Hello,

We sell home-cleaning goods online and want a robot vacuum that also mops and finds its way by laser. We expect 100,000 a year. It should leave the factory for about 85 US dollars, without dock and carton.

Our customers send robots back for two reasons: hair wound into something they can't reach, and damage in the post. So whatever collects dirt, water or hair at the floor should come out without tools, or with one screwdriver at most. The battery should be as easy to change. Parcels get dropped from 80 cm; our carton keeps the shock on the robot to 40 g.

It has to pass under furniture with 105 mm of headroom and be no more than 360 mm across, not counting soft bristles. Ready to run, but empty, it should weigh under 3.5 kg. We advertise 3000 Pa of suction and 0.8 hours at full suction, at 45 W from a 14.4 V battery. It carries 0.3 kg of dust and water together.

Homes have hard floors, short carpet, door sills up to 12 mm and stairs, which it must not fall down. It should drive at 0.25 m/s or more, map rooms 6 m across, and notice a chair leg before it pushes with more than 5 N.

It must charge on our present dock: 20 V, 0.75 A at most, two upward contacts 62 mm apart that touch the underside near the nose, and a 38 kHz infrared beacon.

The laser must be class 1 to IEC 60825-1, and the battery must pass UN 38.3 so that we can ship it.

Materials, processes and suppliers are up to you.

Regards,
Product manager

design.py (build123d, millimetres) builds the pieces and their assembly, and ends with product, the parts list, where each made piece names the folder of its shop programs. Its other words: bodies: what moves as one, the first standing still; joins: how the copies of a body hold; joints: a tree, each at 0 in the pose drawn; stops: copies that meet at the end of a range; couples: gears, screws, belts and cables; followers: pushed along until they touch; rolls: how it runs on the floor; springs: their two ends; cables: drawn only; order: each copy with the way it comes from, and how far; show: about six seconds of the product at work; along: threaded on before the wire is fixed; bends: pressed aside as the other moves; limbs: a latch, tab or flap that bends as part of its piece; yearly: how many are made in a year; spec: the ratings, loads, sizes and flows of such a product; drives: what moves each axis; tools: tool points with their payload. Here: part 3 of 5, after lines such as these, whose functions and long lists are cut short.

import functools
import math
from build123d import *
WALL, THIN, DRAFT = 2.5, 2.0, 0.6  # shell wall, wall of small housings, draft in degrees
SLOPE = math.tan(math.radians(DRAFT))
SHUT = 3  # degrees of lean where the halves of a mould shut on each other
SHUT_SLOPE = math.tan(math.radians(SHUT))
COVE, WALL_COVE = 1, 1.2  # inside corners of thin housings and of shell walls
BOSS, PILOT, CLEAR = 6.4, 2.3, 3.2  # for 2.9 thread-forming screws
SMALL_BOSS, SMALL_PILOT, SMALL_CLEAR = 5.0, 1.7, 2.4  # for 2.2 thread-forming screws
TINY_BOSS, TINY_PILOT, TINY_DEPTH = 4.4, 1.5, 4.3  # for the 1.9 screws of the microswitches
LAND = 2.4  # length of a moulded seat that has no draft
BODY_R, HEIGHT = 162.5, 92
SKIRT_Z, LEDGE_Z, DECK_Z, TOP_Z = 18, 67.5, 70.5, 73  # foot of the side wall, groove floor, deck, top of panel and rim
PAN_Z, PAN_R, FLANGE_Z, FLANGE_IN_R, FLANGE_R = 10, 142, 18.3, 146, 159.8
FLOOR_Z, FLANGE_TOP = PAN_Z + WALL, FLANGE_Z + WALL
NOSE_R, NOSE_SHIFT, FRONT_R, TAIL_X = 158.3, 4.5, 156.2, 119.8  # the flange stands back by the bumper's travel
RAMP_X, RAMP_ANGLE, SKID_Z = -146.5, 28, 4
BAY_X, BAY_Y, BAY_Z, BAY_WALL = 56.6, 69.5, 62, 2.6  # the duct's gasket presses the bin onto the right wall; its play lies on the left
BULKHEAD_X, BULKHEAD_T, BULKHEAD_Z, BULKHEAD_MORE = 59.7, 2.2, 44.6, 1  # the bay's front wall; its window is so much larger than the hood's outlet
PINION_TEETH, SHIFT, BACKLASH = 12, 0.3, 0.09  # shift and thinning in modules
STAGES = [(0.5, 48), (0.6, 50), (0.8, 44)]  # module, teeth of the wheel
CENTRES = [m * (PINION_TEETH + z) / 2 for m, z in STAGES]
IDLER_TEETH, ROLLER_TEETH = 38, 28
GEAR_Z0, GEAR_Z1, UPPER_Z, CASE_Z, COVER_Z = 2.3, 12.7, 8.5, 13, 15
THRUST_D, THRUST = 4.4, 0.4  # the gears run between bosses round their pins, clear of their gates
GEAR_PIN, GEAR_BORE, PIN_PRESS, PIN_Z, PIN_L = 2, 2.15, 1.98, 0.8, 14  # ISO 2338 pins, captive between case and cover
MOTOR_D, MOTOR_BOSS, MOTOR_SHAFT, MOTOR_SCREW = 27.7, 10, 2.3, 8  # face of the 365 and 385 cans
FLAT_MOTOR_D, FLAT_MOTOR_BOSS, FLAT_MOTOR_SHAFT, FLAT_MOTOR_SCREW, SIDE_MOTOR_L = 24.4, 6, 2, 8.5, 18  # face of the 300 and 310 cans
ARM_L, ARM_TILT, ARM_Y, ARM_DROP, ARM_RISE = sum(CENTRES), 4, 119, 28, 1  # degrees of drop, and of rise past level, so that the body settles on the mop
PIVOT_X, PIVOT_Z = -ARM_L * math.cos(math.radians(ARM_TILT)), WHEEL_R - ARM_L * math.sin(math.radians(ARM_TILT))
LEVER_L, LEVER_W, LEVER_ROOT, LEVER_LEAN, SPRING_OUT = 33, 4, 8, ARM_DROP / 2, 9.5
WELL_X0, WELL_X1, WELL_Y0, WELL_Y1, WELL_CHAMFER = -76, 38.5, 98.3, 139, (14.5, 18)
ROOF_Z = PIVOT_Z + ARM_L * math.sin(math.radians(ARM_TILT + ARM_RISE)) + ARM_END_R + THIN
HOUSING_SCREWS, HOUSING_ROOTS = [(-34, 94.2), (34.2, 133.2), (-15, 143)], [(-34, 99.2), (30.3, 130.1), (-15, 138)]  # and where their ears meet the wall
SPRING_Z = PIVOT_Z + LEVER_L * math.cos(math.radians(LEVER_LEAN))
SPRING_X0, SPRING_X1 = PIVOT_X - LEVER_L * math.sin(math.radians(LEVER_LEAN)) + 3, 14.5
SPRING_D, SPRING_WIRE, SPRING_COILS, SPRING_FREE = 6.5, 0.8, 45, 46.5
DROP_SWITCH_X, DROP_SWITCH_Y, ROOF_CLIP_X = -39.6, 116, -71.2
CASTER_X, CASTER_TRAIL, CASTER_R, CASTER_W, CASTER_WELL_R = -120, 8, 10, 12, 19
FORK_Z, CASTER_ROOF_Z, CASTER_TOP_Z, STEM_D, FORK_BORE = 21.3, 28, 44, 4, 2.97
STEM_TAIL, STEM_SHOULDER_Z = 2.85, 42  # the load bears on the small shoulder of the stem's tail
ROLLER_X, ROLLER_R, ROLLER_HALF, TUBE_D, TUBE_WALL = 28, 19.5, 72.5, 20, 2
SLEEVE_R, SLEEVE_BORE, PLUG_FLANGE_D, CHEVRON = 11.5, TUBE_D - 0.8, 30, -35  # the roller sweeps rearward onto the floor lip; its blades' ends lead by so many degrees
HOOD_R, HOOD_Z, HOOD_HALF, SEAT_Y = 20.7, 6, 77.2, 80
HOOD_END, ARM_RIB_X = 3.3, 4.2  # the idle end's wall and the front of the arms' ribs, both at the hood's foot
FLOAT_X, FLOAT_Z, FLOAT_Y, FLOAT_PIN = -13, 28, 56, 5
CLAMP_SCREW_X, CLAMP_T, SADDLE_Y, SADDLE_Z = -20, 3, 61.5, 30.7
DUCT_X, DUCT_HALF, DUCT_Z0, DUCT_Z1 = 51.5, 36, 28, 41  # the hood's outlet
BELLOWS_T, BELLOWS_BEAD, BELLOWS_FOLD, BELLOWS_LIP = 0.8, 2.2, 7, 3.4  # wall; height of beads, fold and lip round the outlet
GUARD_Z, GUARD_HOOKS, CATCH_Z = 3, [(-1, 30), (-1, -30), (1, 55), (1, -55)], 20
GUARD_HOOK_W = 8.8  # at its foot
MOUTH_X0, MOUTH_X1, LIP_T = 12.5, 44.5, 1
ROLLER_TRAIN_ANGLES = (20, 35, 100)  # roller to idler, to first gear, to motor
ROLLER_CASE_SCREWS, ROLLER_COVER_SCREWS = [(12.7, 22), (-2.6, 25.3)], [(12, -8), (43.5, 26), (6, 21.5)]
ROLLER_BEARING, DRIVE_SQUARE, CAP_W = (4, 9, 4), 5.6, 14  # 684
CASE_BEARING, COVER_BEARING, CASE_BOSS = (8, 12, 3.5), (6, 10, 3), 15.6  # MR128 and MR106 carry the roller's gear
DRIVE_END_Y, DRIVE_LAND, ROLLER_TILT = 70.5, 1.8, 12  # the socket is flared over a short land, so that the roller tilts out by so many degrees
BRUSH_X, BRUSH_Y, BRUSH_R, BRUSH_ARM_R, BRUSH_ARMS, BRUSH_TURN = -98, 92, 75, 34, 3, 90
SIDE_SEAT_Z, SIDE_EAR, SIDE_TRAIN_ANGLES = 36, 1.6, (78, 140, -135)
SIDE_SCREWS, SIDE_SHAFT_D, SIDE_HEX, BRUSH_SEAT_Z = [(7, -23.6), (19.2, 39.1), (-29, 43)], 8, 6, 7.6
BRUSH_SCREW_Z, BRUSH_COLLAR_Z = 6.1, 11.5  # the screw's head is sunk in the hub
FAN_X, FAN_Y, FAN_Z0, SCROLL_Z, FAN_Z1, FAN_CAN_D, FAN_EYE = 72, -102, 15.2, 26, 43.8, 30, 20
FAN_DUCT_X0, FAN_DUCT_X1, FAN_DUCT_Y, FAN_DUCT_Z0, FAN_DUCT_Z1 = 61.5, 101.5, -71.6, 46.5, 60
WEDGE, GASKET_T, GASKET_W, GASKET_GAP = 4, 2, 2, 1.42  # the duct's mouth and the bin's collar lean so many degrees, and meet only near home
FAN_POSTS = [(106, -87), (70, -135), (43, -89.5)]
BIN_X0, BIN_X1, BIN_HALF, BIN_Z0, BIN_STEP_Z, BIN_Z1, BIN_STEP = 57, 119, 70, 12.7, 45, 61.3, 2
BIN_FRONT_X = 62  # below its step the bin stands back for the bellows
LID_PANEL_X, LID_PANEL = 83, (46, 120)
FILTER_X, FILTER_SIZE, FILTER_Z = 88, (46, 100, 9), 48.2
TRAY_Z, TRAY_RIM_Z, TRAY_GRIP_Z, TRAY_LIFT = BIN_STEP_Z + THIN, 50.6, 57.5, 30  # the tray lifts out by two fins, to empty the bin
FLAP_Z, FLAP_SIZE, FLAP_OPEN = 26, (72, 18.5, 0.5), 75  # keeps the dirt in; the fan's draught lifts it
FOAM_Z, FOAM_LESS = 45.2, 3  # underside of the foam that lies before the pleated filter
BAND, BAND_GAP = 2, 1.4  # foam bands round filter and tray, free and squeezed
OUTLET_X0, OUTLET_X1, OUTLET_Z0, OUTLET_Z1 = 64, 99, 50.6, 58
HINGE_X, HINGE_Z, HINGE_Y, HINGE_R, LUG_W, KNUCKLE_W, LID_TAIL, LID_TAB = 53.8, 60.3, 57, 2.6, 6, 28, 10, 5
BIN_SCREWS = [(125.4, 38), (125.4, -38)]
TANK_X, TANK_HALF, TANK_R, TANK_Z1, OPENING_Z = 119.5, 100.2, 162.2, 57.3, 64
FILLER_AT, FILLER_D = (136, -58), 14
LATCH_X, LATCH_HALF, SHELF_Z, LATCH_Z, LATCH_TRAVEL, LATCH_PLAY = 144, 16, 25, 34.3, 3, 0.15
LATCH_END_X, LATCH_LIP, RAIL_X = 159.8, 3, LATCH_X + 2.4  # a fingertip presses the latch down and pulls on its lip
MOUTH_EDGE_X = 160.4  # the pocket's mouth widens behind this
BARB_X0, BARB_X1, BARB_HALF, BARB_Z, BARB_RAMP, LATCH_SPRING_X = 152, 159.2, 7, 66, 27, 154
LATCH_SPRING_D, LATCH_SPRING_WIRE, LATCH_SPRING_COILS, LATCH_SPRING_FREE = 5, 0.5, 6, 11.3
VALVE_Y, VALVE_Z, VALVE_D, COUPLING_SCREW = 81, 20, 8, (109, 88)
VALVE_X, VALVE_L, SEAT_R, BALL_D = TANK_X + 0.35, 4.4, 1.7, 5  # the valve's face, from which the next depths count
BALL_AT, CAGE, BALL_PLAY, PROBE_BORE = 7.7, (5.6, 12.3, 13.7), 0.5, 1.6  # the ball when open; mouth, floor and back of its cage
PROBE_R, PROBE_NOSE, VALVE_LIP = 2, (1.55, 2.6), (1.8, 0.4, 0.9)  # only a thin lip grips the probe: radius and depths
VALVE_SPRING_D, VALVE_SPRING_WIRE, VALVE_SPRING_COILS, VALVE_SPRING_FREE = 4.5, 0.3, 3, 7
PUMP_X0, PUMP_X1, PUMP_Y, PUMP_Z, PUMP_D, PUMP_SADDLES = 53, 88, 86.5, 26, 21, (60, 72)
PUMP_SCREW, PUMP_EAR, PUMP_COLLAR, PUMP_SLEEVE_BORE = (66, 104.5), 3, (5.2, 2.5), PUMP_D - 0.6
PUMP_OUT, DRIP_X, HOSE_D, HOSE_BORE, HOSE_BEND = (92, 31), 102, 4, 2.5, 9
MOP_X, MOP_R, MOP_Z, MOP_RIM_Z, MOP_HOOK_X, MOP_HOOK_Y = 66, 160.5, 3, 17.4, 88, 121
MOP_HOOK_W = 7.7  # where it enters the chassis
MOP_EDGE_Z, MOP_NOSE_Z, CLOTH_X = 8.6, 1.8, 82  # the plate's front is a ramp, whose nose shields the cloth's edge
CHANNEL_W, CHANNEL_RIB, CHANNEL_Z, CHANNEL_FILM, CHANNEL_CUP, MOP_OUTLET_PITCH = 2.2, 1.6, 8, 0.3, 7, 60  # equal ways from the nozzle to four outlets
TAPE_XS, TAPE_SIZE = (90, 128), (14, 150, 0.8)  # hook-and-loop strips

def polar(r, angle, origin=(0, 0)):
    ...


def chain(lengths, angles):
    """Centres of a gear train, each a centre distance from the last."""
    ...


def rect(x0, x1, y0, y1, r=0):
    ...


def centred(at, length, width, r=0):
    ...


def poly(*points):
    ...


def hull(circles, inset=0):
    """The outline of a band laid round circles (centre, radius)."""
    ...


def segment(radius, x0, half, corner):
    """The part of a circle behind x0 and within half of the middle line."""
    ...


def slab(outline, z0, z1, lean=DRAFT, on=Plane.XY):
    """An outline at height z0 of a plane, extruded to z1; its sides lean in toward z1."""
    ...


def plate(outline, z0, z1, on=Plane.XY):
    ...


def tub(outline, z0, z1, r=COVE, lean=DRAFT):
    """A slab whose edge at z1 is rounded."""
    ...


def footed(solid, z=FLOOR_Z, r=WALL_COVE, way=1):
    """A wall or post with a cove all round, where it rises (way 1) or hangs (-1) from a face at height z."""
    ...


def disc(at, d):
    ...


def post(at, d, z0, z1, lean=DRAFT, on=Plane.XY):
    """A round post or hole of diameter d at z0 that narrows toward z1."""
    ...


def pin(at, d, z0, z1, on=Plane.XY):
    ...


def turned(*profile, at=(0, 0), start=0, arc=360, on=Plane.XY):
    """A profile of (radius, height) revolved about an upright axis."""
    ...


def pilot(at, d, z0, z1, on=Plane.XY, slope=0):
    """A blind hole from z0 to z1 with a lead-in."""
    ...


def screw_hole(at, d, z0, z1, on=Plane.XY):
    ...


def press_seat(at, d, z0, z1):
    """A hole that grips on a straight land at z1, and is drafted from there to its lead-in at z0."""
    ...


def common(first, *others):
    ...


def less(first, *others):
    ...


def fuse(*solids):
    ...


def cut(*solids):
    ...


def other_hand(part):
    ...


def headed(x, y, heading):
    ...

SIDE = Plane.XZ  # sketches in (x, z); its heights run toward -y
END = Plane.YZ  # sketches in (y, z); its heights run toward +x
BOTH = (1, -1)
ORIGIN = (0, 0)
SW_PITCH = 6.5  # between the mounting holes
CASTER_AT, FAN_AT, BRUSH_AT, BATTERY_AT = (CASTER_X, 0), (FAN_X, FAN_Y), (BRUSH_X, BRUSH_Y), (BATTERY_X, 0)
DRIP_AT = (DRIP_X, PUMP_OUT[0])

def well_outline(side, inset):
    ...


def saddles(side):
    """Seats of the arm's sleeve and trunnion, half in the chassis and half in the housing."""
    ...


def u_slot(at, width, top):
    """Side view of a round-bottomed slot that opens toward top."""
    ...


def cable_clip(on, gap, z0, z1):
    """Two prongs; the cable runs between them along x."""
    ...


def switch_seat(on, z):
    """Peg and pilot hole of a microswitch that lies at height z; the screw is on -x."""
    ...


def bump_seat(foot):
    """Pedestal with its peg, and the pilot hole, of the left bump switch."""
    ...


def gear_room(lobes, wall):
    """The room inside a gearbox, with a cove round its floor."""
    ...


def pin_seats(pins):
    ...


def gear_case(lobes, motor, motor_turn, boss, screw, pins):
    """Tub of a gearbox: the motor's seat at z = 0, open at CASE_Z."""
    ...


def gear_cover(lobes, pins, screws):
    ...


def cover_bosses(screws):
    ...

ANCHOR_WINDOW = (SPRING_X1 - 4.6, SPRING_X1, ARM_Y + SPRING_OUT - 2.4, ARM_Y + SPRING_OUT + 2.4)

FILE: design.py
@functools.cache
def make_right_wheel_housing():
    lean, under, y = math.radians(LEVER_LEAN), ROOF_Z - THIN, ARM_Y + SPRING_OUT
    stop = PIVOT_X + (ROOF_Z - PIVOT_Z) * math.tan(lean) + LEVER_W / 2 / math.cos(lean)
    with BuildPart() as p:
        add(slab(well_outline(1, 0), PIVOT_Z, ROOF_Z))
        fuse(*[plate(hull([(at, 3.6), (root, 4.5)]), PIVOT_Z, PIVOT_Z + WALL) for at, root in zip(HOUSING_SCREWS, HOUSING_ROOTS)])
        cut(tub(well_outline(1, WALL), PIVOT_Z, under), *saddles(1), *[pin(at, CLEAR, PIVOT_Z, PIVOT_Z + WALL) for at in HOUSING_SCREWS])
        cut(plate(rect(-28, 28, WELL_Y0 + 2.8, ARM_Y - 0.2, 1), under - COVE, ROOF_Z), plate(rect(PIVOT_X - 11.6, stop, ARM_Y - 0.6, ARM_Y + CASE_Z), under, ROOF_Z), plate(rect(*ANCHOR_WINDOW), under, ROOF_Z))
        fuse(slab(rect(SPRING_X1, SPRING_X1 + 3, y - 4, y + 4), ROOF_Z, SPRING_Z + 2), less(plate(hull([((SPRING_X1 + 0.5, y), 1.9), ((SPRING_X1 - 2.3, y), 1.85)]), SPRING_Z - 1.2, SPRING_Z + 1.2), pin((SPRING_X1 - 2.3, y), 1.4, ROOF_Z, TOP_Z)))
        fuse(*cable_clip(headed(ROOF_CLIP_X, WELL_Y0 + 6, 90), 3.5, ROOF_Z, ROOF_Z + 6))
        on = headed(DROP_SWITCH_X, DROP_SWITCH_Y, 90)
        peg, hole = switch_seat(on, ROOF_Z)
        fuse(peg, post((-SW_PITCH / 2, 0), TINY_BOSS, under, ROOF_Z - TINY_DEPTH - 1.2, on=on))
        cut(hole)
    return p.part


def make_left_wheel_housing():
    return other_hand(make_right_wheel_housing())


def coil(outer, wire, length):
    with BuildPart() as p:
        Cylinder(outer / 2, length, align=(Align.CENTER, Align.CENTER, Align.MIN))
        Cylinder(outer / 2 - wire, length, align=(Align.CENTER, Align.CENTER, Align.MIN), mode=Mode.SUBTRACT)
    return p.part


def make_wheel_spring():
    return coil(SPRING_D, SPRING_WIRE, SPRING_X1 - SPRING_X0)


# ---------------------------------------------------------------- Caster
FORK_HALF = CASTER_W / 2 + 0.5


def make_caster_fork():
    hub, eye = CASTER_ROOF_Z - 0.5, (CASTER_TRAIL, CASTER_R)
    cheek = hull([(eye, 4), ((CASTER_TRAIL - 12, FORK_Z), 1), ((CASTER_TRAIL + 4, FORK_Z), 1)])
    with BuildPart() as p:
        add(turned((0, FORK_Z), (CASTER_WELL_R - 1.2, FORK_Z), (CASTER_WELL_R - 1.2, FORK_Z + THIN), (4.2, FORK_Z + THIN), (4.1, hub), (0, hub)))
        fuse(*[common(plate(cheek, -12, 12, SIDE), slab(rect(-CASTER_WELL_R, CASTER_WELL_R, s * (FORK_HALF - 0.15), s * (FORK_HALF + 2.4)), FORK_Z + 0.4, 0)) for s in BOTH])
        cut(pilot(ORIGIN, STEM_D - 0.04, FORK_Z, CASTER_TOP_Z), pin(eye, FORK_BORE, -12, 12, SIDE))
    return p.part


def make_caster_wheel():
    half, r = CASTER_W / 2, CASTER_R
    with BuildPart() as p:
        with BuildSketch(Plane.XZ):
            with BuildLine():
                ThreePointArc((r - 1.8, -half + 0.4), (r, 0), (r - 1.8, half - 0.4))
                for s in BOTH:
                    Polyline((r - 1.8, s * (half - 0.4)), (r - 3.2, s * (half - 0.4)), (r - 3.3, s), (3.6, s), (3.5, s * half), (1.6, s * half), (1.6, 0))
            make_face()
        revolve(axis=Axis.Z)
    return p.part


def stem_profile():
    """The fork's seat is knurled; the knurl is not drawn"""
    r, tail, top = STEM_D / 2, STEM_TAIL / 2, CASTER_TOP_Z
    return [(0, FORK_Z - 1.2), (2.7, FORK_Z - 1.2), (3, FORK_Z - 0.9), (3, FORK_Z), (r, FORK_Z), (r, STEM_SHOULDER_Z - 0.3), (r - 0.1, STEM_SHOULDER_Z), (tail, STEM_SHOULDER_Z),
            (tail, top - 0.3), (tail - 0.3, top), (0, top)]


def make_caster_stem():
    with BuildPart() as p:
        add(turned(*stem_profile()))
    return p.part


# ---------------------------------------------------------------- Roller module
ROLLER_AT = (ROLLER_X, ROLLER_R)
ROLLER_PLANE = Plane((ROLLER_X, SEAT_Y, ROLLER_R), x_dir=(-1, 0, 0), z_dir=(0, 1, 0))  # the gearbox: x forward, y up
ROLLER_AXES = chain([STAGES[1][0] * (ROLLER_TEETH + IDLER_TEETH) / 2, STAGES[1][0] * (IDLER_TEETH + PINION_TEETH) / 2, CENTRES[0]], ROLLER_TRAIN_ANGLES)
ROLLER_LOBES = [*zip(ROLLER_AXES, (12, 14.6, 15.2, 14)), *[(at, 2.7) for at in ROLLER_COVER_SCREWS]]
ROLLER_MOTOR_TURN = ROLLER_TRAIN_ANGLES[-1] - 90
CAP_Y = -ROLLER_HALF - THIN - 0.7  # inner face of the idle cap


def hood(radius, y0, y1, z0):
    return plate(u_slot(ROLLER_AT, 2 * radius, z0), -y1, -y0, SIDE)


def hood_ends():
    """The idle end leans, as the halves of the mould shut on each other across its slot."""
    return slab(rect(-BODY_R, BODY_R, -HOOD_HALF - HOOD_END, BODY_R), HOOD_Z, TOP_Z, SHUT)


def under_arm(side):
    """The room under a pivot arm, up to its middle; the arm's rib leans with its back."""
    return slab(rect(FLOAT_X - 5.2, ARM_RIB_X, side * (FLOAT_Y - 3.7), side * (SADDLE_Y + 4.4)), HOOD_Z, FLOAT_Z, SHUT)


def hood_outlet(reach=DUCT_X + 1):
    high = DUCT_Z1 - DUCT_Z0
    return slab(centred((0, DUCT_Z0 + high / 2), 2 * DUCT_HALF + 2 * SLOPE * (reach - DUCT_X), high + 2 * SLOPE * (reach - DUCT_X), 2), reach, ROLLER_X + 4, on=END)


def case_pilots():
    return [screw_hole(at, SMALL_PILOT, 0, -5.6, ROLLER_PLANE) for at in ROLLER_CASE_SCREWS]


def make_roller_frame():
    outer, far = HOOD_R + THIN, 60
    with BuildPart() as p:
        add(hood(outer, -far * 2, SEAT_Y, HOOD_Z))
        add(hood_ends(), mode=Mode.INTERSECT)
        fuse(slab(rect(ROLLER_X, DUCT_X, -DUCT_HALF - THIN - 0.4, DUCT_HALF + THIN + 0.4), HOOD_Z, DUCT_Z1 + THIN))
        fuse(*[slab(centred((ROLLER_X + way * (outer - 0.2), y), 2.4, 10), HOOD_Z, CATCH_Z) for way, y in GUARD_HOOKS])  # catches of the guard
        for s in BOTH:  # pivot arms
            arm = rect(FLOAT_X - 3.4, ROLLER_X - 14, s * FLOAT_Y - 1.5, s * FLOAT_Y + 1.5)
            rib = less(slab(rect(ARM_RIB_X - 2, ROLLER_X - HOOD_R + 2, s * FLOAT_Y - 1.5, s * FLOAT_Y + 1.5), FLOAT_Z, HOOD_Z, -DRAFT), under_arm(s))
            collar = less(pin((FLOAT_X, FLOAT_Z), FLOAT_PIN + 1.4, -s * FLOAT_Y, -s * (SADDLE_Y - 2.1), SIDE), plate(centred(ORIGIN, far, 3 * far), FLOAT_Z + 2, far))
            fuse(slab(arm, FLOAT_Z, FLOAT_Z + 4), slab(arm, FLOAT_Z, FLOAT_Z - 4), rib, collar, pin((FLOAT_X, FLOAT_Z), FLOAT_PIN, -s * FLOAT_Y, -s * (SADDLE_Y + 2.6), SIDE))
        for x, z in ROLLER_CASE_SCREWS:  # bosses for the gearbox
            fuse(common(plate(u_slot((ROLLER_X - x, ROLLER_R + z), SMALL_BOSS, ROLLER_R + 16), -SEAT_Y, 8 - SEAT_Y, SIDE), slab(rect(-far, far, SEAT_Y - 7.4, 2 * far), ROLLER_R + 10, far)))
        room = common(hood(HOOD_R, -2 * far, 2 * far, HOOD_Z), slab(rect(-far, 2 * far, -HOOD_HALF, HOOD_HALF), HOOD_Z - 1, far)).solid()
        cut(room.fillet(COVE, [e for e in room.edges() if abs(e.center().Y) > far and e.center().Z > HOOD_Z]), hood_outlet(), *case_pilots())
        cut(plate(u_slot(ROLLER_AT, CASE_BOSS + 0.3, HOOD_Z), -SEAT_Y - 1, 2 - HOOD_HALF, SIDE), plate(u_slot(ROLLER_AT, CAP_W + 0.3, HOOD_Z), HOOD_HALF - 2, SEAT_Y + 1, SIDE))
    return p.part


def guard_hook_wide(side, y):
    """A side view, as wide as a hook. Its flanks lean with the core blade that forms its barb."""
    return common(plate(side, -y - GUARD_HOOK_W, -y + GUARD_HOOK_W, SIDE), slab(centred((ROLLER_X, y), BODY_R, GUARD_HOOK_W), GUARD_Z, 2 * CATCH_Z, SHUT))


def guard_windows():
    """Room under the barbs, with a roof at 45 degrees: a pull on the guard bends the hooks aside."""
    windows, foot = [], 3.25
    for way, y in GUARD_HOOKS:
        x = lambda r: ROLLER_X + way * (HOOD_R + r)
        roof = [(x(r), CATCH_Z + 2.95 - r) for r in (foot - SLOPE * (CATCH_Z - GUARD_Z), 1.5)]
        windows.append(guard_hook_wide(poly((x(foot), GUARD_Z), *roof, (x(0.5), GUARD_Z)), y))
    return windows


def make_roller_guard():
    inner = HOOD_R + 3.2
    with BuildPart() as p:
        add(plate(rect(ROLLER_X - inner - 1.5, ROLLER_X + inner + 1.5, -SEAT_Y - 3.5, SEAT_Y - 0.3, 3), GUARD_Z, HOOD_Z))
        chamfer(p.faces().sort_by(Axis.Z)[0].edges(), 1.4)
        cut(plate(rect(MOUTH_X0, MOUTH_X1, CAP_Y + 0.2, -CAP_Y - 0.2, 1), GUARD_Z, HOOD_Z))
        for way, y in GUARD_HOOKS:
            x = lambda r: ROLLER_X + way * r
            side = poly((x(inner + 1.5), HOOD_Z), (x(inner + 1.3), CATCH_Z + 3.4), (x(inner + 0.2), CATCH_Z + 3.4), (x(inner - 0.95), CATCH_Z + 1.1), (x(inner - 0.95), HOOD_Z))
            fuse(guard_hook_wide(side, y))
        cut(*guard_windows())  # leaves the barbs
    return p.part


def make_floor_lip():
    with BuildPart() as p:
        add(plate(centred(ORIGIN, 2 * ROLLER_HALF, HOOD_Z - 0.3, 0.5), 0, LIP_T))
    return p.part


BELLOWS_X0, BELLOWS_X1 = DUCT_X - 0.3, BIN_FRONT_X + 1.4  # from the hood's face to the free lip, which the bin bends back by more than the latch's play


def bellows_profile():
    """The wall's inner and outer side as (height over the outlet's edge, depth): a flange, one deep fold, a groove for the bulkhead, and a lip."""
    t, bead, end = BELLOWS_T + 0.1, BELLOWS_BEAD, BELLOWS_X1 - BELLOWS_X0
    front, back = [BULKHEAD_X + s * BULKHEAD_T / 2 - BELLOWS_X0 for s in (-1, 1)]
    inner = [(0, 0), (0, t), (BELLOWS_FOLD - t, front / 2), (0, front - t), (0, back + t), (bead / 2, back + t), (BELLOWS_LIP - 0.5, end)]
    outer = [(bead, 0), (bead, t), (BELLOWS_FOLD, (front - t) / 2), (BELLOWS_FOLD, (front + t) / 2), (bead, front - t), (bead, front), (BULKHEAD_MORE + 0.05, front), (BULKHEAD_MORE + 0.05, back),
             (bead, back), (bead, back + t - 0.25), (BELLOWS_LIP, end - 0.75)]
    return inner, outer


def round_outlet(*profile):
    """A profile of (height, depth) swept round the hood's outlet."""
    with BuildPart() as p:
        with BuildSketch(Plane.XZ):
            add(poly(*[(DUCT_HALF + d, z) for d, z in profile]))
        sweep(path=centred(ORIGIN, 2 * DUCT_HALF, DUCT_Z1 - DUCT_Z0, 2).face().outer_wire(), is_frenet=False)
    return p.part


def make_bellows():
    """Stuck to the hood and buttoned into the bulkhead; the fold takes up the frame's float."""
    inner, outer = bellows_profile()
    return round_outlet(*inner, *outer[::-1])


def make_pivot_clamp():
    with BuildPart() as p:
        add(slab(rect(-3.5, FLOAT_X + 6 - CLAMP_SCREW_X, -3.2, 3.2, 1.5), 0, CLAMP_T))
        cut(post(ORIGIN, CLEAR, 0, CLAMP_T))
    return p.part


def make_roller_gear_case():
    ear, seat = ROLLER_CASE_SCREWS[1], THIN - CASE_BEARING[2]
    with BuildPart() as p:
        add(gear_case(ROLLER_LOBES, ROLLER_AXES[3], ROLLER_MOTOR_TURN, MOTOR_BOSS, MOTOR_SCREW, ROLLER_AXES[1:3]))
        cover_bosses(ROLLER_COVER_SCREWS)
        fuse(plate(hull([(ear, 3.4), ((ear[0] + 6, ear[1] - 11), 6)]), 0, THIN), pin(ORIGIN, CASE_BOSS, 0, HOOD_HALF - SEAT_Y), post(ROLLER_AXES[1], THRUST_D, THIN, UPPER_Z - 0.1))
        cut(press_seat(ORIGIN, CASE_BEARING[1] - 0.06, THIN, seat), pin(ORIGIN, CASE_BEARING[1] - 1.6, seat, seat - 0.3), pin(ORIGIN, CASE_BEARING[0] + 0.6, -3, THIN))
        cut(pin(ROLLER_AXES[1], PIN_PRESS, PIN_Z, UPPER_Z), *[pin(at, SMALL_CLEAR, 0, THIN) for at in ROLLER_CASE_SCREWS])
    return p.part


def make_roller_gear_cover():
    _, outer, wide = COVER_BEARING
    with BuildPart() as p:
        add(gear_cover(ROLLER_LOBES, ROLLER_AXES[1:3], ROLLER_COVER_SCREWS))
        fuse(post(ORIGIN, outer + 3.6, COVER_Z, CASE_Z + wide + 1))
        cut(press_seat(ORIGIN, outer - 0.06, CASE_Z, CASE_Z + wide), pin(ORIGIN, outer - 1.6, CASE_Z, CASE_Z + wide + 1))
    return p.part


def make_roller_tube():
    with BuildPart() as p:
        Cylinder(TUBE_D / 2, 2 * ROLLER_HALF)
        Cylinder(TUBE_D / 2 - TUBE_WALL, 2 * ROLLER_HALF, mode=Mode.SUBTRACT)
    return p.part


def chevron(r0, r1, thick):
    """A strip that stands on the roller; its ends run ahead of its middle, and gather the dirt toward the outlet."""
    half = Solid.extrude_linear_with_rotation(rect(r0, r1, -thick / 2, thick / 2).face(), (0, 0, 0), (0, 0, ROLLER_HALF - 0.5), CHEVRON)
    with BuildPart() as p:
        add(half)
        mirror(about=Plane.XY)
    return p.part


def make_roller_sleeve():
    blade = chevron(SLEEVE_R - 0.6, ROLLER_R - 0.4, 1.4)
    with BuildPart() as p:
        Cylinder(SLEEVE_R, 2 * ROLLER_HALF, rotation=(0, 0, 60))
        fuse(*[blade.rotate(Axis.Z, a - CHEVRON / 2) for a in (0, 180)])
        Cylinder(SLEEVE_BORE / 2, 2 * ROLLER_HALF, mode=Mode.SUBTRACT)
    return p.part


def make_bristle_strip():
    """A row of nylon tufts on a narrow backing."""
    with BuildPart() as p:
        add(chevron(SLEEVE_R - 0.05, SLEEVE_R + 1, 3.4))
        for k in range(-11, 12):
            z = k * 6.1
            fuse(post(ORIGIN, 2.2, SLEEVE_R + 0.6, ROLLER_R - 0.1, -5, Plane((0, 0, z), x_dir=(0, 0, 1), z_dir=(*polar(1, CHEVRON * abs(z) / ROLLER_HALF), 0))))
    return p.part


def roller_plug():
    """Flange on z = 0, spigot cemented down in the tube."""
    r = TUBE_D / 2 - TUBE_WALL - 0.03
    return turned((0, THIN), (PLUG_FLANGE_D / 2, THIN), (PLUG_FLANGE_D / 2, 0), (r, 0), (r, -LAND), (r - 0.15, -11.4), (r - 0.6, -12), (r - 1.65, -12), (r - 1.85, 0), (0, 0))


def make_drive_plug():
    socket, tip = centred(ORIGIN, DRIVE_SQUARE + 0.3, DRIVE_SQUARE + 0.3, 0.6), DRIVE_END_Y - ROLLER_HALF
    with BuildPart() as p:
        add(roller_plug())
        fuse(slab(centred(ORIGIN, DRIVE_SQUARE + 3.4, DRIVE_SQUARE + 3.4, 2.6), 0, tip - 3))
        cut(plate(socket, tip + DRIVE_LAND, tip - 1.2), slab(socket, tip + DRIVE_LAND, THIN, -ROLLER_TILT - 3))
    return p.part


def make_idle_plug():
    seat = -CAP_Y - ROLLER_HALF + 0.5
    with BuildPart() as p:
        add(roller_plug())
        add(turned((0, THIN), (2.8, THIN), (2.8, seat), (2.02, seat), (2.02, seat + 3.6), (1.7, seat + 4), (0, seat + 4)))
        cut(post(ORIGIN, 1.8, 0, seat + 2.5))
    return p.part


def make_roller_cap():
    """Holds the idle bearing and drops into the frame's slot; x forward, y down, z outboard."""
    drop, flange = ROLLER_R - HOOD_Z, HOOD_HALF - 0.6 + CAP_Y
    with BuildPart() as p:
        for half, z0, z1 in ((CAP_W / 2 + 2, 0, flange), (CAP_W / 2, flange, 7)):
            add(slab(hull([(ORIGIN, half), ((half - 1, drop - 1), 1), ((1 - half, drop - 1), 1)]), z0, z1))
        cut(press_seat(ORIGIN, ROLLER_BEARING[1] - 0.06, 0, 0.5 + ROLLER_BEARING[2]), pin(ORIGIN, 7, 0, 5.4), slab(rect(-5, 5, 6.5, drop - 1.8, 1), 7, flange))
    return p.part


# ---------------------------------------------------------------- Side brush. The gearbox hangs from its motor's seat: z points down
SIDE_PLANE = Plane((BRUSH_X, BRUSH_Y, SIDE_SEAT_Z), x_dir=(1, 0, 0), z_dir=(0, 0, -1))
SIDE_AXES = chain(CENTRES[::-1], SIDE_TRAIN_ANGLES)
SIDE_LOBES = list(zip(SIDE_AXES, (20.8, 18.2, 15.2, 13.4)))
SIDE_MOTOR_TURN = SIDE_TRAIN_ANGLES[-1] + 90


def side_ears(z0, z1):
    middle = SIDE_AXES[1]
    ears = [hull([(at, 3.8), (polar(7, math.degrees(math.atan2(middle[1] - at[1], middle[0] - at[0])), at), 5)]) for at in SIDE_SCREWS]
    return [less(plate(ear, z0, z1), plate(hull(SIDE_LOBES, 1), z0 - 1, z1 + 1), pin(at, CLEAR, z0, z1)) for ear, at in zip(ears, SIDE_SCREWS)]


def make_side_gear_case():
    with BuildPart() as p:
        add(slab(hull(SIDE_LOBES), CASE_Z, 0))
        pedestal, hole = bump_seat(SIDE_SEAT_Z)
        fuse(*side_ears(CASE_Z - SIDE_EAR, CASE_Z), *[SIDE_PLANE.to_local_coords(shape.mirror(Plane.XZ)) for shape in pedestal])
        cut(SIDE_PLANE.to_local_coords(hole.mirror(Plane.XZ)))
        cut(gear_room(SIDE_LOBES, THIN - 0.2), pin(SIDE_AXES[3], FLAT_MOTOR_BOSS + 0.1, 0, THIN), pin(ORIGIN, SIDE_SHAFT_D + 0.2, 0, THIN),
            *[pin(polar(s * FLAT_MOTOR_SCREW, SIDE_MOTOR_TURN, SIDE_AXES[3]), 2.3, 0, THIN) for s in BOTH])
        pin_seats(SIDE_AXES[1:3])
    return p.part


def make_side_gear_cover():
    nose = SIDE_SEAT_Z - BRUSH_COLLAR_Z - 0.8
    with BuildPart() as p:
        add(gear_cover(SIDE_LOBES, SIDE_AXES[1:3], []))
        fuse(*side_ears(CASE_Z, COVER_Z), post(ORIGIN, SIDE_SHAFT_D + 4.6, COVER_Z, nose))
        cut(post(ORIGIN, SIDE_SHAFT_D + 0.25, CASE_Z, nose))
    return p.part


TUFT_ROOT, TUFT_W, TUFT_H, TUFT_DIP, ARM_Z0, TUFT_Z = 13.5, 3.2, 2.4, 7.5, 4, 7.7  # the channels dip so many degrees


def tuft_top(r):
    return TUFT_Z - max(r - TUFT_ROOT, 0) * math.tan(math.radians(TUFT_DIP))


def brush_arm(cover):
    """An arm along x, up to so far over its channel."""
    side = poly((0, 0), (BRUSH_R, -5), *[(r, tuft_top(r) + cover) for r in (BRUSH_R, TUFT_ROOT, 0)])
    return common(slab(hull([((TUFT_ROOT + 2.5, 0), 4.4), ((BRUSH_ARM_R - 3, 0), 3.2)]), ARM_Z0, PAN_Z, 2), plate(side, -6, 6, SIDE))


def make_brush_hub():
    top = PAN_Z - 0.8
    with BuildPart() as p:
        add(turned((0, BRUSH_SCREW_Z), (2.4, BRUSH_SCREW_Z), (2.5, ARM_Z0), (4, ARM_Z0), (5.1, top - 1.8), (11, top - 1.8), (11.1, ARM_Z0), (13, ARM_Z0), (12.9, top - 1), (11.9, top),
                   (5.1, top), (5, BRUSH_COLLAR_Z), (0, BRUSH_COLLAR_Z)))
        channel = common(brush_arm(0), slab(rect(TUFT_ROOT - 0.1, BRUSH_R, -TUFT_W / 2 - 0.05, TUFT_W / 2 + 0.05), ARM_Z0, PAN_Z))
        with PolarLocations(0, BRUSH_ARMS):
            add(less(brush_arm(1.4), channel))
        cut(slab(poly(*[polar((SIDE_HEX + 0.2) / math.sqrt(3), a - BRUSH_TURN) for a in range(0, 360, 60)]), BRUSH_COLLAR_Z, BRUSH_SEAT_Z), pin(ORIGIN, SMALL_CLEAR, 0, top))
    return p.part


def make_brush_tuft():
    """Nylon filaments as the floor bends them; when free, their tips lie 2 lower."""
    ends = (TUFT_ROOT, BRUSH_ARM_R + 3)
    with BuildPart() as p:
        add(plate(poly(*[(r, tuft_top(r)) for r in ends], *[(r, tuft_top(r) - TUFT_H) for r in ends[::-1]]), -TUFT_W / 2, TUFT_W / 2, SIDE))
        for k in range(-3, 4):
            root, tip = Vector(BRUSH_ARM_R + 2, k * 0.38 if k % 2 == 0 else k * 0.4, tuft_top(BRUSH_ARM_R + 2) - (1.8 if k % 2 else 0.7)), Vector(*polar(BRUSH_R, 2 * k), 0.45)
            fuse(Solid.make_cylinder(0.36, (tip - root).length, Plane(root, z_dir=tip - root)))
    return p.part


# ---------------------------------------------------------------- Dust bin and filter
def bin_outline(inset, front=None):
    return rect(front or BIN_X0 + inset, BIN_X1 - inset, inset - BIN_HALF, BIN_HALF - inset, 6.5 - inset)


def mouth_y(x):
    """The leaning face of the fan duct's mouth."""
    return FAN_DUCT_Y - (x - FAN_DUCT_X0) * math.tan(math.radians(WEDGE))


def bin_inlet(reach=BIN_X0 - 1):
    return plate(rect(2 - DUCT_HALF, DUCT_HALF - 2, DUCT_Z0, DUCT_Z1, 3), reach, BIN_FRONT_X + 3, END)


def bin_outlet(reach=BIN_HALF + 4):
    return plate(rect(OUTLET_X0, OUTLET_X1, OUTLET_Z0, OUTLET_Z1, 2), BIN_HALF - 3.5, reach, SIDE)


def hinge_bores(d, y0, y1):
    return [pin((HINGE_X, HINGE_Z), d, s * y0, s * y1, SIDE) for s in BOTH]


def make_dust_bin():
    with BuildPart() as p:
        add(slab(bin_outline(0), BIN_Z1, BIN_STEP_Z))
        add(slab(bin_outline(BIN_STEP, BIN_FRONT_X), BIN_STEP_Z, BIN_Z0))
        fillet(p.faces().sort_by(Axis.Z)[0].edges(), 2.5)
        fillet(p.faces().filter_by(Plane.XY).sort_by(Axis.Z)[1].inner_wires()[0].edges(), COVE)  # under the step
        lug = hull([((HINGE_X, HINGE_Z), HINGE_R), ((BIN_X0 + 1.2, HINGE_Z - 1.5), 1), ((BIN_X0 + 1.2, HINGE_Z - 4), 1)])
        fuse(*[plate(lug, s * HINGE_Y, s * (HINGE_Y + LUG_W), SIDE) for s in BOTH])
        fuse(*[less(plate(hull([(at, 3.6), ((BIN_X1 - 4, at[1]), 7)]), BIN_Z1 - THIN, BIN_Z1), pin(at, SMALL_CLEAR, BIN_Z0, TOP_Z)) for at in BIN_SCREWS])
        ends = (FAN_DUCT_X0 - 0.2, FAN_DUCT_X1 + 0.4)
        fuse(slab(poly(*[(x, mouth_y(x) + GASKET_GAP - 0.08) for x in ends], *[(x, 2 - BIN_HALF) for x in ends[::-1]]), BIN_Z1, FAN_DUCT_Z0 - 0.3))  # collar of the outlet
        cut(slab(bin_outline(WALL), BIN_Z1, TRAY_Z), tub(bin_outline(BIN_STEP + THIN, BIN_FRONT_X + THIN), TRAY_Z, BIN_Z0 + THIN))
        cut(bin_inlet(), bin_outlet(), *hinge_bores(GEAR_PIN, HINGE_Y - 1, HINGE_Y + LUG_W + 1))
    return p.part


SEAL_INSET, SEAL_H = WALL + 1.1, 2.8
LID_OPEN = math.degrees(math.acos(-(BIN_X0 + 0.09 - HINGE_X) / math.hypot(LID_TAIL, BIN_Z1 - HINGE_Z)) + math.atan2(BIN_Z1 - HINGE_Z, LID_TAIL))


def make_bin_lid():
    top, width = BIN_Z1 + THIN, FILTER_SIZE[1]
    with BuildPart() as p:
        add(plate(bin_outline(0), BIN_Z1, top))
        fuse(plate(centred((BIN_X1, 0), 2 * LID_TAB, 24, 3), BIN_Z1, top))  # finger tab
        fuse(less(plate(bin_outline(SEAL_INSET), BIN_Z1 - SEAL_H, BIN_Z1), plate(bin_outline(SEAL_INSET + 1.5), BIN_Z1 - SEAL_H, BIN_Z1)))
        fuse(slab(centred((LID_PANEL_X, 0), *LID_PANEL, 5), top, top + 0.4, 45))  # raised panel over the filter
        fuse(*[slab(centred((FILTER_X, s * (width / 2 - 1)), 14, 1.6), BIN_Z1, FILTER_Z + FILTER_SIZE[2]) for s in BOTH])  # hold the filter down
        for s in BOTH:
            y0, y1 = s * (HINGE_Y - LUG_W - 3), s * (HINGE_Y - 0.3)
            fuse(plate(rect(HINGE_X - LID_TAIL, BIN_X0 + 1, s * (HINGE_Y - KNUCKLE_W), y1), BIN_Z1, top + 0.4), pin((HINGE_X, HINGE_Z), 2 * HINGE_R, -y0, -y1, SIDE), plate(rect(HINGE_X - HINGE_R, HINGE_X + HINGE_R, y0, y1), HINGE_Z, top))
        cut(*hinge_bores(GEAR_BORE, HINGE_Y - LUG_W - 0.5, HINGE_Y))
    return p.part


def make_lid_seal():
    with BuildPart() as p:
        add(less(plate(bin_outline(WALL - 0.5), 0, 2), plate(bin_outline(SEAL_INSET), 0, 2)))
    return p.part


TRAY_INSET = WALL + 0.1 + BAND_GAP


def make_filter_tray():
    """Carries both filters, and has a finger well with a fin at each end."""
    (length, width, _), at = FILTER_SIZE, (FILTER_X, 0)
    grown = lambda more: centred(at, length + 2 * more, width + 2 * more, 1.5 + max(more, 0))
    well = (width / 2 + BAND_GAP + 1.4, BIN_HALF - TRAY_INSET - 1.4)
    with BuildPart() as p:
        add(slab(bin_outline(WALL + 0.3), TRAY_Z, FILTER_Z))
        fuse(slab(bin_outline(TRAY_INSET), FILTER_Z, TRAY_RIM_Z), slab(grown(1.6 - FOAM_LESS / 2), TRAY_Z, FOAM_Z - 1.4))
        cut(slab(grown(BAND_GAP + 0.02), TRAY_RIM_Z, FILTER_Z), slab(grown(0.2 - FOAM_LESS / 2), FILTER_Z, FOAM_Z),
            *[slab(rect(BIN_X0 + TRAY_INSET + 1.4, BIN_X1 - TRAY_INSET - 1.4, s * well[0], s * well[1], 1), TRAY_RIM_Z, FILTER_Z) for s in BOTH])
        fuse(*[slab(rect(FILTER_X - 0.9, FILTER_X + 0.9, s * (well[0] - 0.4), s * (well[1] + 0.4)), FILTER_Z, TRAY_GRIP_Z) for s in BOTH])
        with BuildSketch(Plane.XY.offset(FOAM_Z)):
            with Locations(at):
                with GridLocations((length - 4) / 2, (width - 4) / 5, 2, 5):
                    RectangleRounded((length - 4) / 2 - 2, (width - 4) / 5 - 2, 1.5)
        extrude(amount=-2, mode=Mode.SUBTRACT)
    return p.part


def make_tray_seal():
    with BuildPart() as p:
        add(less(plate(bin_outline(TRAY_INSET - BAND), 0, BAND), plate(bin_outline(TRAY_INSET), 0, BAND)))
    return p.part

def make_inlet_flap():
    """Stuck along its top edge inside the bin's front wall."""
    width, high, thick = FLAP_SIZE
    with BuildPart() as p:
        add(plate(rect(-width / 2, width / 2, 0, high, 2), 0, thick))
    return p.part


def make_foam_filter():
    with BuildPart() as p:
        add(plate(centred(ORIGIN, FILTER_SIZE[0] - FOAM_LESS, FILTER_SIZE[1] - FOAM_LESS, 1.5), 0, FILTER_Z - FOAM_Z))
    return p.part


def make_filter_seal():
    length, width, _ = FILTER_SIZE
    with BuildPart() as p:
        add(less(plate(centred(ORIGIN, length + 2 * BAND, width + 2 * BAND, 1.5 + BAND), 0, BAND), plate(centred(ORIGIN, length, width, 1.5), 0, BAND)))
    return p.part


# ---------------------------------------------------------------- Fan duct
def duct_bore(reach=FAN_DUCT_Y + 2):
    more = SLOPE * (reach - FAN_DUCT_Y)
    bore = slab(rect(FAN_DUCT_X0 + 1.8 - more, FAN_DUCT_X1 - 1.8 + more, FAN_DUCT_Z0 + 1.7 - more, FAN_DUCT_Z1 - 1.7 + more, 1.5), -reach, -FAN_Y + 16, on=SIDE)
    bore = common(bore, plate(duct_plan(THIN, reach + 1), FAN_DUCT_Z0 - 1, FAN_DUCT_Z1 + 1)).solid()
    return bore.fillet(0.9, list({e for f in bore.faces().filter_by(GeomType.PLANE) if f.normal_at().Y < -0.5 for e in f.edges()}))  # the blind end


def duct_plan(inset, mouth):
    with BuildSketch() as s:
        add(rect(FAN_DUCT_X0 - inset, FAN_DUCT_X1 + inset, FAN_Y - 18 + inset, mouth))
        chamfer(s.vertices().group_by(Axis.Y)[0].sort_by(Axis.X)[-1], 14 + 1.4 * inset)
    return s.sketch


def make_fan_duct():
    with BuildPart() as p:
        body = slab(duct_plan(0, FAN_DUCT_Y + 1), FAN_DUCT_Z0, FAN_DUCT_Z1)
        roots = [(min(max(x, FAN_DUCT_X0 + 4), FAN_DUCT_X1 - 4), max(y, FAN_Y - 14)) for x, y in FAN_POSTS]
        ears = [hull([(at, 4), (root, 7)]) for at, root in zip(FAN_POSTS, roots)] + [disc(FAN_AT, FAN_CAN_D)]
        fuse(body, *[plate(ear, FAN_DUCT_Z0, FAN_DUCT_Z0 + WALL) for ear in ears])
        fuse(*[common(footed(body, FAN_DUCT_Z0 + WALL, COVE), plate(ear, FAN_DUCT_Z0 + WALL, FAN_DUCT_Z0 + 2 * WALL)) for ear in ears])
        cut(slab(poly(*[(x, mouth_y(x) + 0.07) for x in (BAY_X, TAIL_X)], (TAIL_X, 0), (BAY_X, 0)), FAN_DUCT_Z0, FAN_DUCT_Z1, -DRAFT))
        eye = less(pin(FAN_AT, FAN_EYE, FAN_DUCT_Z0, FAN_DUCT_Z0 + 4), plate(rect(0, FAN_DUCT_X0 + 2.3, -BODY_R, 0), 0, TOP_Z))
        cut(duct_bore(), eye, *[pin(at, CLEAR, FAN_DUCT_Z0, FAN_DUCT_Z1) for at in FAN_POSTS])
    return p.part


def make_fan_pad():
    with BuildPart() as p:
        add(turned((FAN_EYE / 2, 0), (FAN_CAN_D / 2, 0), (FAN_CAN_D / 2, 4), (FAN_EYE / 2, 4)))
    return p.part


GASKET_X, GASKET_Z = (FAN_DUCT_X0 + FAN_DUCT_X1) / 2, (FAN_DUCT_Z0 + FAN_DUCT_Z1) / 2


def make_duct_gasket():
    length, high = FAN_DUCT_X1 - FAN_DUCT_X0 + 0.4, FAN_DUCT_Z1 - FAN_DUCT_Z0 + 0.4
    with BuildPart() as p:
        add(less(plate(centred(ORIGIN, length, high, 1.5 + GASKET_W), 0, GASKET_T), plate(centred(ORIGIN, length - 2 * GASKET_W, high - 2 * GASKET_W, 1.5), 0, GASKET_T)))
    return p.part


# ---------------------------------------------------------------- Water tank and latch
def tank_outline(inset):
    return segment(TANK_R - inset, TANK_X + inset, TANK_HALF - inset, 3 - inset / 2)


def tank_water(inset):
    """Plan of the wet room, which passes in front of the latch."""
    with BuildSketch() as s:
        add(tank_outline(inset))
        add(rect(LATCH_X - inset, 2 * TANK_R, -LATCH_HALF - inset, LATCH_HALF + inset), mode=Mode.SUBTRACT)
        fillet([v for v in s.vertices() if v.X > LATCH_X - inset - 1], 3 - inset / 2)
    return s.sketch


def valve_bore(reach=TANK_X - 1):
    """The hole for the valve, and behind it the ball's cage with the peg that guides its spring."""
    mouth, floor, _ = CAGE
    r, peg = (BALL_D + 0.5) / 2, BALL_AT + BALL_D / 2 + BALL_PLAY
    profile = [(0, reach - VALVE_X), (VALVE_D / 2, reach - VALVE_X), (VALVE_D / 2, 4), (r + 0.1, 4), (r + 0.1, mouth), (r, floor), (1.25, floor), (1.2, peg), (0, peg)]
    return turned(*profile, at=(VALVE_Y, VALVE_Z), on=END.offset(VALVE_X))


def latch_mouth():
    """The mouth of the latch's pocket widens toward the rim, so that its edges lean with the core that closes it."""
    return common(slab(rect(LATCH_X, TANK_R, -LATCH_HALF, LATCH_HALF), SHELF_Z, TANK_Z1, -SHUT), slab(rect(MOUTH_EDGE_X, 2 * TANK_R, -TANK_HALF, TANK_HALF), TANK_Z1, SHELF_Z))


def make_tank():
    with BuildPart() as p:
        add(slab(tank_outline(0), TANK_Z1, BIN_Z0))
        cut(tub(tank_water(WALL), TANK_Z1, BIN_Z0 + WALL))
        x0, x1, half = VALVE_X + CAGE[0], VALVE_X + CAGE[2], BALL_D / 2 + 1.85
        fuse(slab(hull([((x, VALVE_Y + s * (half - r)), r) for x, r in ((x0 + 0.8, 0.8), (x1 - 3, 3)) for s in BOTH]), BIN_Z0 + 1, VALVE_Z + half))
        cut(valve_bore())
        cut(slab(rect(LATCH_X - 0.2, 2 * TANK_R, -LATCH_HALF - 0.2, LATCH_HALF + 0.2), TANK_Z1, SHELF_Z), tub(rect(LATCH_X - 0.5, TANK_R - 3.4, -LATCH_HALF - 0.5, LATCH_HALF + 0.5, 1.5), BIN_Z0, SHELF_Z - WALL))
        cut(latch_mouth())
        fuse(*[slab(rect(RAIL_X, RAIL_X + 2.4, s * (LATCH_HALF - 2.7), s * (LATCH_HALF + 1)), SHELF_Z, TANK_Z1) for s in BOTH])  # rails of the latch
        fuse(post((LATCH_SPRING_X, 0), 3.5, SHELF_Z, SHELF_Z + 3, 3))
    return p.part


def make_tank_lid():
    top = TANK_Z1 + THIN
    with BuildPart() as p:
        add(plate(tank_outline(0), TANK_Z1, top))
        add(common(turned((TANK_R - THIN, top), (TANK_R, top), (TANK_R - 0.1, OPENING_Z - 0.4), (TANK_R - THIN + 0.1, OPENING_Z - 0.4), start=180), slab(rect(TANK_X, 2 * TANK_R, 3 - TANK_HALF, TANK_HALF - 3), top, OPENING_Z)))
        fuse(less(plate(tank_water(WALL + 0.15), TANK_Z1 - 1.5, TANK_Z1), plate(segment(TANK_R - 3.9, TANK_X + 3.9, TANK_HALF - 9, 0.6), 0, TANK_Z1)), *[post(at, SMALL_BOSS, TANK_Z1, TANK_Z1 - 4.8) for at in BIN_SCREWS])  # locates it for welding
        cut(pin(FILLER_AT, FILLER_D, TANK_Z1, top), plate(rect(BARB_X0 - 0.3, BARB_X1 + 0.3, -BARB_HALF - 0.3, BARB_HALF + 0.3), TANK_Z1 - 2, top), *[screw_hole(at, SMALL_PILOT, top, top - 5.4) for at in BIN_SCREWS])
    return p.part


def make_filler_plug():
    """Bung with a pull tab and a vent; z = 0 is the top of the lid."""
    r = FILLER_D / 2
    with BuildPart() as p:
        add(plate(hull([(ORIGIN, r + 2.5), ((0, 15), 4)]), 0, 1.8))
        add(turned((r - 1.8, 0), (r + 0.2, 0), (r + 0.2, -THIN), (r + 0.45, -THIN - 0.4), (r - 0.4, -4.4), (r - 1.7, -4.4)))
        cut(pin(ORIGIN, 1, 0, 2))
    return p.part


def make_tank_valve():
    """Grommet whose lip seals round the probe, and whose inner end is the ball's seat when the tank is out; z = 0 is the tank's face."""
    r, clear, (lip, z0, z1) = VALVE_D / 2 + 0.35, PROBE_R + 0.2, VALVE_LIP
    with BuildPart() as p:
        add(turned((2.6, -1.4), (r + 1.4, -1.4), (r + 1.4, 0), (r, 0), (r, WALL + 0.1), (r + 0.3, WALL + 0.4), (3.3, VALVE_L), (SEAT_R, VALVE_L), (SEAT_R, VALVE_L - 0.8),
                   (clear, PROBE_NOSE[1] + 0.3), (clear, z1 + 0.1), (lip, z1), (lip, z0), (clear, z0 - 0.4)))
    return p.part


def on_ball(r):
    """How far from the ball's centre a ring of this radius touches it."""
    return math.sqrt(BALL_D ** 2 / 4 - r * r)


BALL_X, BALL_STROKE = VALVE_X + BALL_AT, BALL_AT - VALVE_L - on_ball(SEAT_R)
VALVE_SPRING_X0, VALVE_SPRING_X1 = BALL_X + on_ball(VALVE_SPRING_D / 2 - VALVE_SPRING_WIRE), VALVE_X + CAGE[1]


def make_valve_spring():
    return coil(VALVE_SPRING_D, VALVE_SPRING_WIRE, VALVE_SPRING_X1 - VALVE_SPRING_X0)


def make_latch():
    """Moulded from both sides: a plate that runs in front of the tank's rails, a finger pocket with a lip, and the barb."""
    both = lambda outline, half: [slab(outline, 0, s * half, on=SIDE) for s in BOTH]
    front = lambda z: LATCH_X - 0.2 + SLOPE * (TANK_Z1 - z) + LATCH_PLAY
    back = lambda z: RAIL_X + SLOPE * (z - SHELF_Z) - LATCH_PLAY + SLOPE * (LATCH_HALF - 2.7)
    floor, roof, x = LATCH_Z + THIN, TANK_Z1 - THIN, LATCH_X + 1
    ramp_z = BARB_Z - (BARB_X1 - 0.8 - BARB_X0) * math.tan(math.radians(BARB_RAMP))
    with BuildPart() as p:
        fuse(*both(poly(*[(front(z), z) for z in (LATCH_Z, TANK_Z1)], *[(back(z), z) for z in (TANK_Z1, LATCH_Z)]), LATCH_HALF - 0.35))
        fuse(*both(rect(x, LATCH_END_X, roof, TANK_Z1), LATCH_HALF - 3.1))
        fuse(*both(poly((x, LATCH_Z), (LATCH_END_X, LATCH_Z), (LATCH_END_X, floor + LATCH_LIP), (LATCH_END_X - THIN, floor + LATCH_LIP), (LATCH_END_X - THIN, floor), (x, floor)), LATCH_HALF - 3.1))
        fuse(*both(poly((BARB_X0, roof + 1), (BARB_X1, roof + 1), (BARB_X1, BARB_Z), (BARB_X1 - 0.8, BARB_Z), (BARB_X0, ramp_z)), BARB_HALF))
        fuse(post((LATCH_SPRING_X, 0), 3.5, LATCH_Z + 0.5, SHELF_Z + 3 + LATCH_TRAVEL, 3))
        cut(*[slab(rect(BARB_X0 + THIN, BARB_X1 - THIN, TANK_Z1 + 0.2, ramp_z - 1, 0.6), s * BARB_HALF, s * 0.8, on=SIDE) for s in BOTH])
    return p.part


def make_latch_spring():
    return coil(LATCH_SPRING_D, LATCH_SPRING_WIRE, LATCH_Z - SHELF_Z)


COUPLING_X0, COUPLING_X1, COUPLING_STEP = 103, BALL_X - on_ball(PROBE_BORE / 2), 113


def coupling_bores():
    at = (VALVE_Y, VALVE_Z)
    return pin(at, 1, COUPLING_X0, COUPLING_STEP, END), post(at, PROBE_BORE, COUPLING_X1, COUPLING_STEP, on=END)


def make_water_coupling():
    """Hose tail and probe in one, on a screwed foot. The probe lifts the ball, and draws water through a slot across its tip."""
    nose, depth = PROBE_NOSE
    with BuildPart() as p:
        add(turned((0, COUPLING_X0), (1.35, COUPLING_X0), (1.45, COUPLING_X0 + 5), (2.4, COUPLING_X0 + 5), (2.4, TANK_X - 2.5), (PROBE_R, TANK_X - 2),
                   (PROBE_R, VALVE_X + depth), (nose, VALVE_X + depth + 0.6), (nose, COUPLING_X1 - 0.3), (nose - 0.2, COUPLING_X1), (0, COUPLING_X1), at=(VALVE_Y, VALVE_Z), on=END))
        fuse(plate(hull([(COUPLING_SCREW, 3.4), ((COUPLING_SCREW[0] + 1.5, VALVE_Y + 2.5), 3.2)]), VALVE_Z - 1, VALVE_Z + 1.5))
        cut(pin(COUPLING_SCREW, CLEAR, 0, TOP_Z), *coupling_bores(), plate(centred((COUPLING_X1, VALVE_Y), 2.4, 1.2), 0, TOP_Z))
    return p.part


def make_pump_sleeve():
    with BuildPart() as p:
        at, (x, y) = (PUMP_Y, PUMP_Z), PUMP_SCREW
        add(pin(at, PUMP_D + 4, PUMP_SADDLES[0] - 2.5, PUMP_SADDLES[1] + 2.5, END))
        fuse(plate(rect(x - 4.6, x + 4.6, PUMP_Y, y + 4.6, 3), PUMP_Z - PUMP_EAR / 2, PUMP_Z + PUMP_EAR / 2))
        cut(pin(at, PUMP_SLEEVE_BORE, PUMP_X0, PUMP_X1, END), pin(PUMP_SCREW, PUMP_COLLAR[0], 0, TOP_Z))
    return p.part


# ---------------------------------------------------------------- Mop
def mop_outline(inset):
    return segment(MOP_R - inset, MOP_X + inset, 2 * MOP_R, 7 - inset)


def under_ramp(rise=0):
    """All that lies under the plate's front ramp, and under its nose."""
    foot = MOP_X + (MOP_EDGE_Z - MOP_NOSE_Z) / math.tan(math.radians(RAMP_ANGLE))
    return plate(poly((MOP_X - 20, 0), (MOP_X - 20, MOP_EDGE_Z + rise), (MOP_X, MOP_EDGE_Z + rise), (foot, MOP_NOSE_Z + rise), (CLOTH_X, MOP_NOSE_Z + rise), (CLOTH_X, 0)), -BODY_R, BODY_R, SIDE)


CHANNEL_XS = [DRIP_X + k * (CHANNEL_W + CHANNEL_RIB) for k in range(3)]
MOP_OUTLETS = [(CHANNEL_XS[2], s * k * MOP_OUTLET_PITCH) for s in BOTH for k in (0.5, 1.5)]


def channel_plan(more=0):
    """The water's way from the cup under the nozzle to the middle, where it forks twice."""
    (feed, fork, last), half, cup = CHANNEL_XS, CHANNEL_W / 2 + more, CHANNEL_CUP + 2 * more
    run = lambda x0, x1, y0, y1: rect(x0 - half, x1 + half, y0 - half, y1 + half)
    with BuildSketch() as s:
        add([centred(DRIP_AT, cup, cup), run(feed, feed, 0, DRIP_AT[1]), run(feed, fork, 0, 0), run(fork, fork, -MOP_OUTLET_PITCH, MOP_OUTLET_PITCH)])
        for y in (-MOP_OUTLET_PITCH, MOP_OUTLET_PITCH):
            add([run(fork, last, y, y), run(last, last, y - MOP_OUTLET_PITCH / 2, y + MOP_OUTLET_PITCH / 2)])
    return s.sketch


def channel_outline():
    edge = CHANNEL_W / 2 + CHANNEL_RIB
    return rect(DRIP_X - CHANNEL_CUP / 2 - 3, CHANNEL_XS[2] + edge, -1.5 * MOP_OUTLET_PITCH - edge, DRIP_AT[1] + CHANNEL_CUP / 2 + 3, 1)


def hook_wide(side):
    """A side view, as wide as a hook. Its flanks lean with the core blade that forms its barb."""
    flanks = slab(centred((MOP_HOOK_X, 0), MOP_HOOK_W + 2 * SHUT_SLOPE * (FLANGE_Z - MOP_Z), 2 * BODY_R), MOP_Z, 2 * FLANGE_TOP, SHUT)
    return common(plate(side, MOP_HOOK_X - MOP_HOOK_W, MOP_HOOK_X + MOP_HOOK_W, END), flanks)


def mop_windows():
    """Room under the barbs, with a roof at 45 degrees: a pull on the plate bends the hooks aside."""
    windows, high = [], FLANGE_TOP - MOP_Z
    for s in BOTH:
        y, root = lambda d: s * (MOP_HOOK_Y + d), 0.32 - SLOPE * high
        windows.append(hook_wide(poly((y(0.32), MOP_Z), (y(root), FLANGE_TOP - root), (y(-1.1), FLANGE_TOP + 1.1), (y(-2), FLANGE_TOP + 1.1), (y(-2 - SHUT_SLOPE * (high + 1.1)), MOP_Z))))
    return windows


def make_mop_plate():
    floor, low = MOP_Z + WALL, PAN_Z - 0.1
    with BuildPart() as p:
        add(slab(mop_outline(0), MOP_NOSE_Z, MOP_RIM_Z))
        cut(under_ramp(), plate(rect(CLOTH_X - 0.4, BODY_R, -BODY_R, BODY_R), 0, MOP_Z), less(tub(mop_outline(WALL), MOP_RIM_Z, floor, WALL_COVE), under_ramp(WALL)))
        cut(post(ORIGIN, 2 * (FLANGE_IN_R + 4), MOP_RIM_Z, low), slab(rect(TANK_X - 5, 2 * MOP_R, -TANK_HALF - 1, TANK_HALF + 1), MOP_RIM_Z, BIN_Z0 - 0.5))  # clears pan and tank
        with BuildSketch(Plane.XY.offset(floor)):  # ribs of the water channels, and of the film's edge
            add(channel_outline())
            offset(amount=-CHANNEL_RIB, mode=Mode.SUBTRACT)
            add(channel_plan(CHANNEL_RIB))
            add(channel_plan(), mode=Mode.SUBTRACT)
        extrude(amount=CHANNEL_Z - floor)
        cut(*[pin(at, 1.6, MOP_Z, floor) for at in MOP_OUTLETS], *[plate(centred((x, 0), TAPE_SIZE[0] + 0.6, TAPE_SIZE[1] + 0.6), MOP_Z, MOP_Z + TAPE_SIZE[2]) for x in TAPE_XS])
        for s in BOTH:  # snap hooks
            y, catch = lambda d: s * (MOP_HOOK_Y + d), FLANGE_TOP + 0.1
            side = poly((y(2.1), floor), (y(1.6), catch + 3.2), (y(0.6), catch + 3.2), (y(-0.7), catch + 1), (y(-0.7), floor))
            fuse(hook_wide(side))
        cut(*mop_windows())  # leaves the barbs
    return p.part


def make_channel_cover():
    """Self-adhesive film that closes the channels, so that the cloth draws through all four outlets."""
    with BuildPart() as p:
        add(plate(channel_outline(), 0, CHANNEL_FILM))
        cut(pin(DRIP_AT, CHANNEL_CUP - 1, 0, CHANNEL_FILM))
    return p.part


def make_mop_cloth():
    with BuildPart() as p:
        add(plate(segment(MOP_R + 1.5, CLOTH_X, 2 * MOP_R, 3), 0, MOP_Z))
    return p.part


# ---------------------------------------------------------------- Bought parts, to their sizes
def screw(d, length, head, high, point):
    with BuildPart() as p:
        add(turned((0, -length), (d / 2 - point * 0.45, -length), (d / 2, point - length), (d / 2, 0), (head / 2, 0), (head / 2, high * 0.55), (head * 0.33, high), (0, high)))
        cut(*[plate(centred(ORIGIN, a * head, b * head), high * 0.4, high) for a, b in ((0.5, 0.12), (0.12, 0.5))])
    return p.part


def dowel(d, length):
    with BuildPart() as p:
        Cylinder(d / 2, length, align=(Align.CENTER, Align.CENTER, Align.MIN))
        chamfer(p.edges().filter_by(GeomType.CIRCLE), d / 10)
    return p.part


def make_valve_ball():
    with BuildPart() as p:
        Sphere(BALL_D / 2)
    return p.part


def ring(bore, outer, high):
    with BuildPart() as p:
        add(turned((bore / 2, 0), (outer / 2, 0), (outer / 2, high), (bore / 2, high)))
    return p.part


def bearing_ring(size, inner):
    bore, outer, wide = size
    race = bore + 0.32 * (outer - bore)
    return ring(bore, race, wide) if inner else ring(race + 0.1, outer, wide)
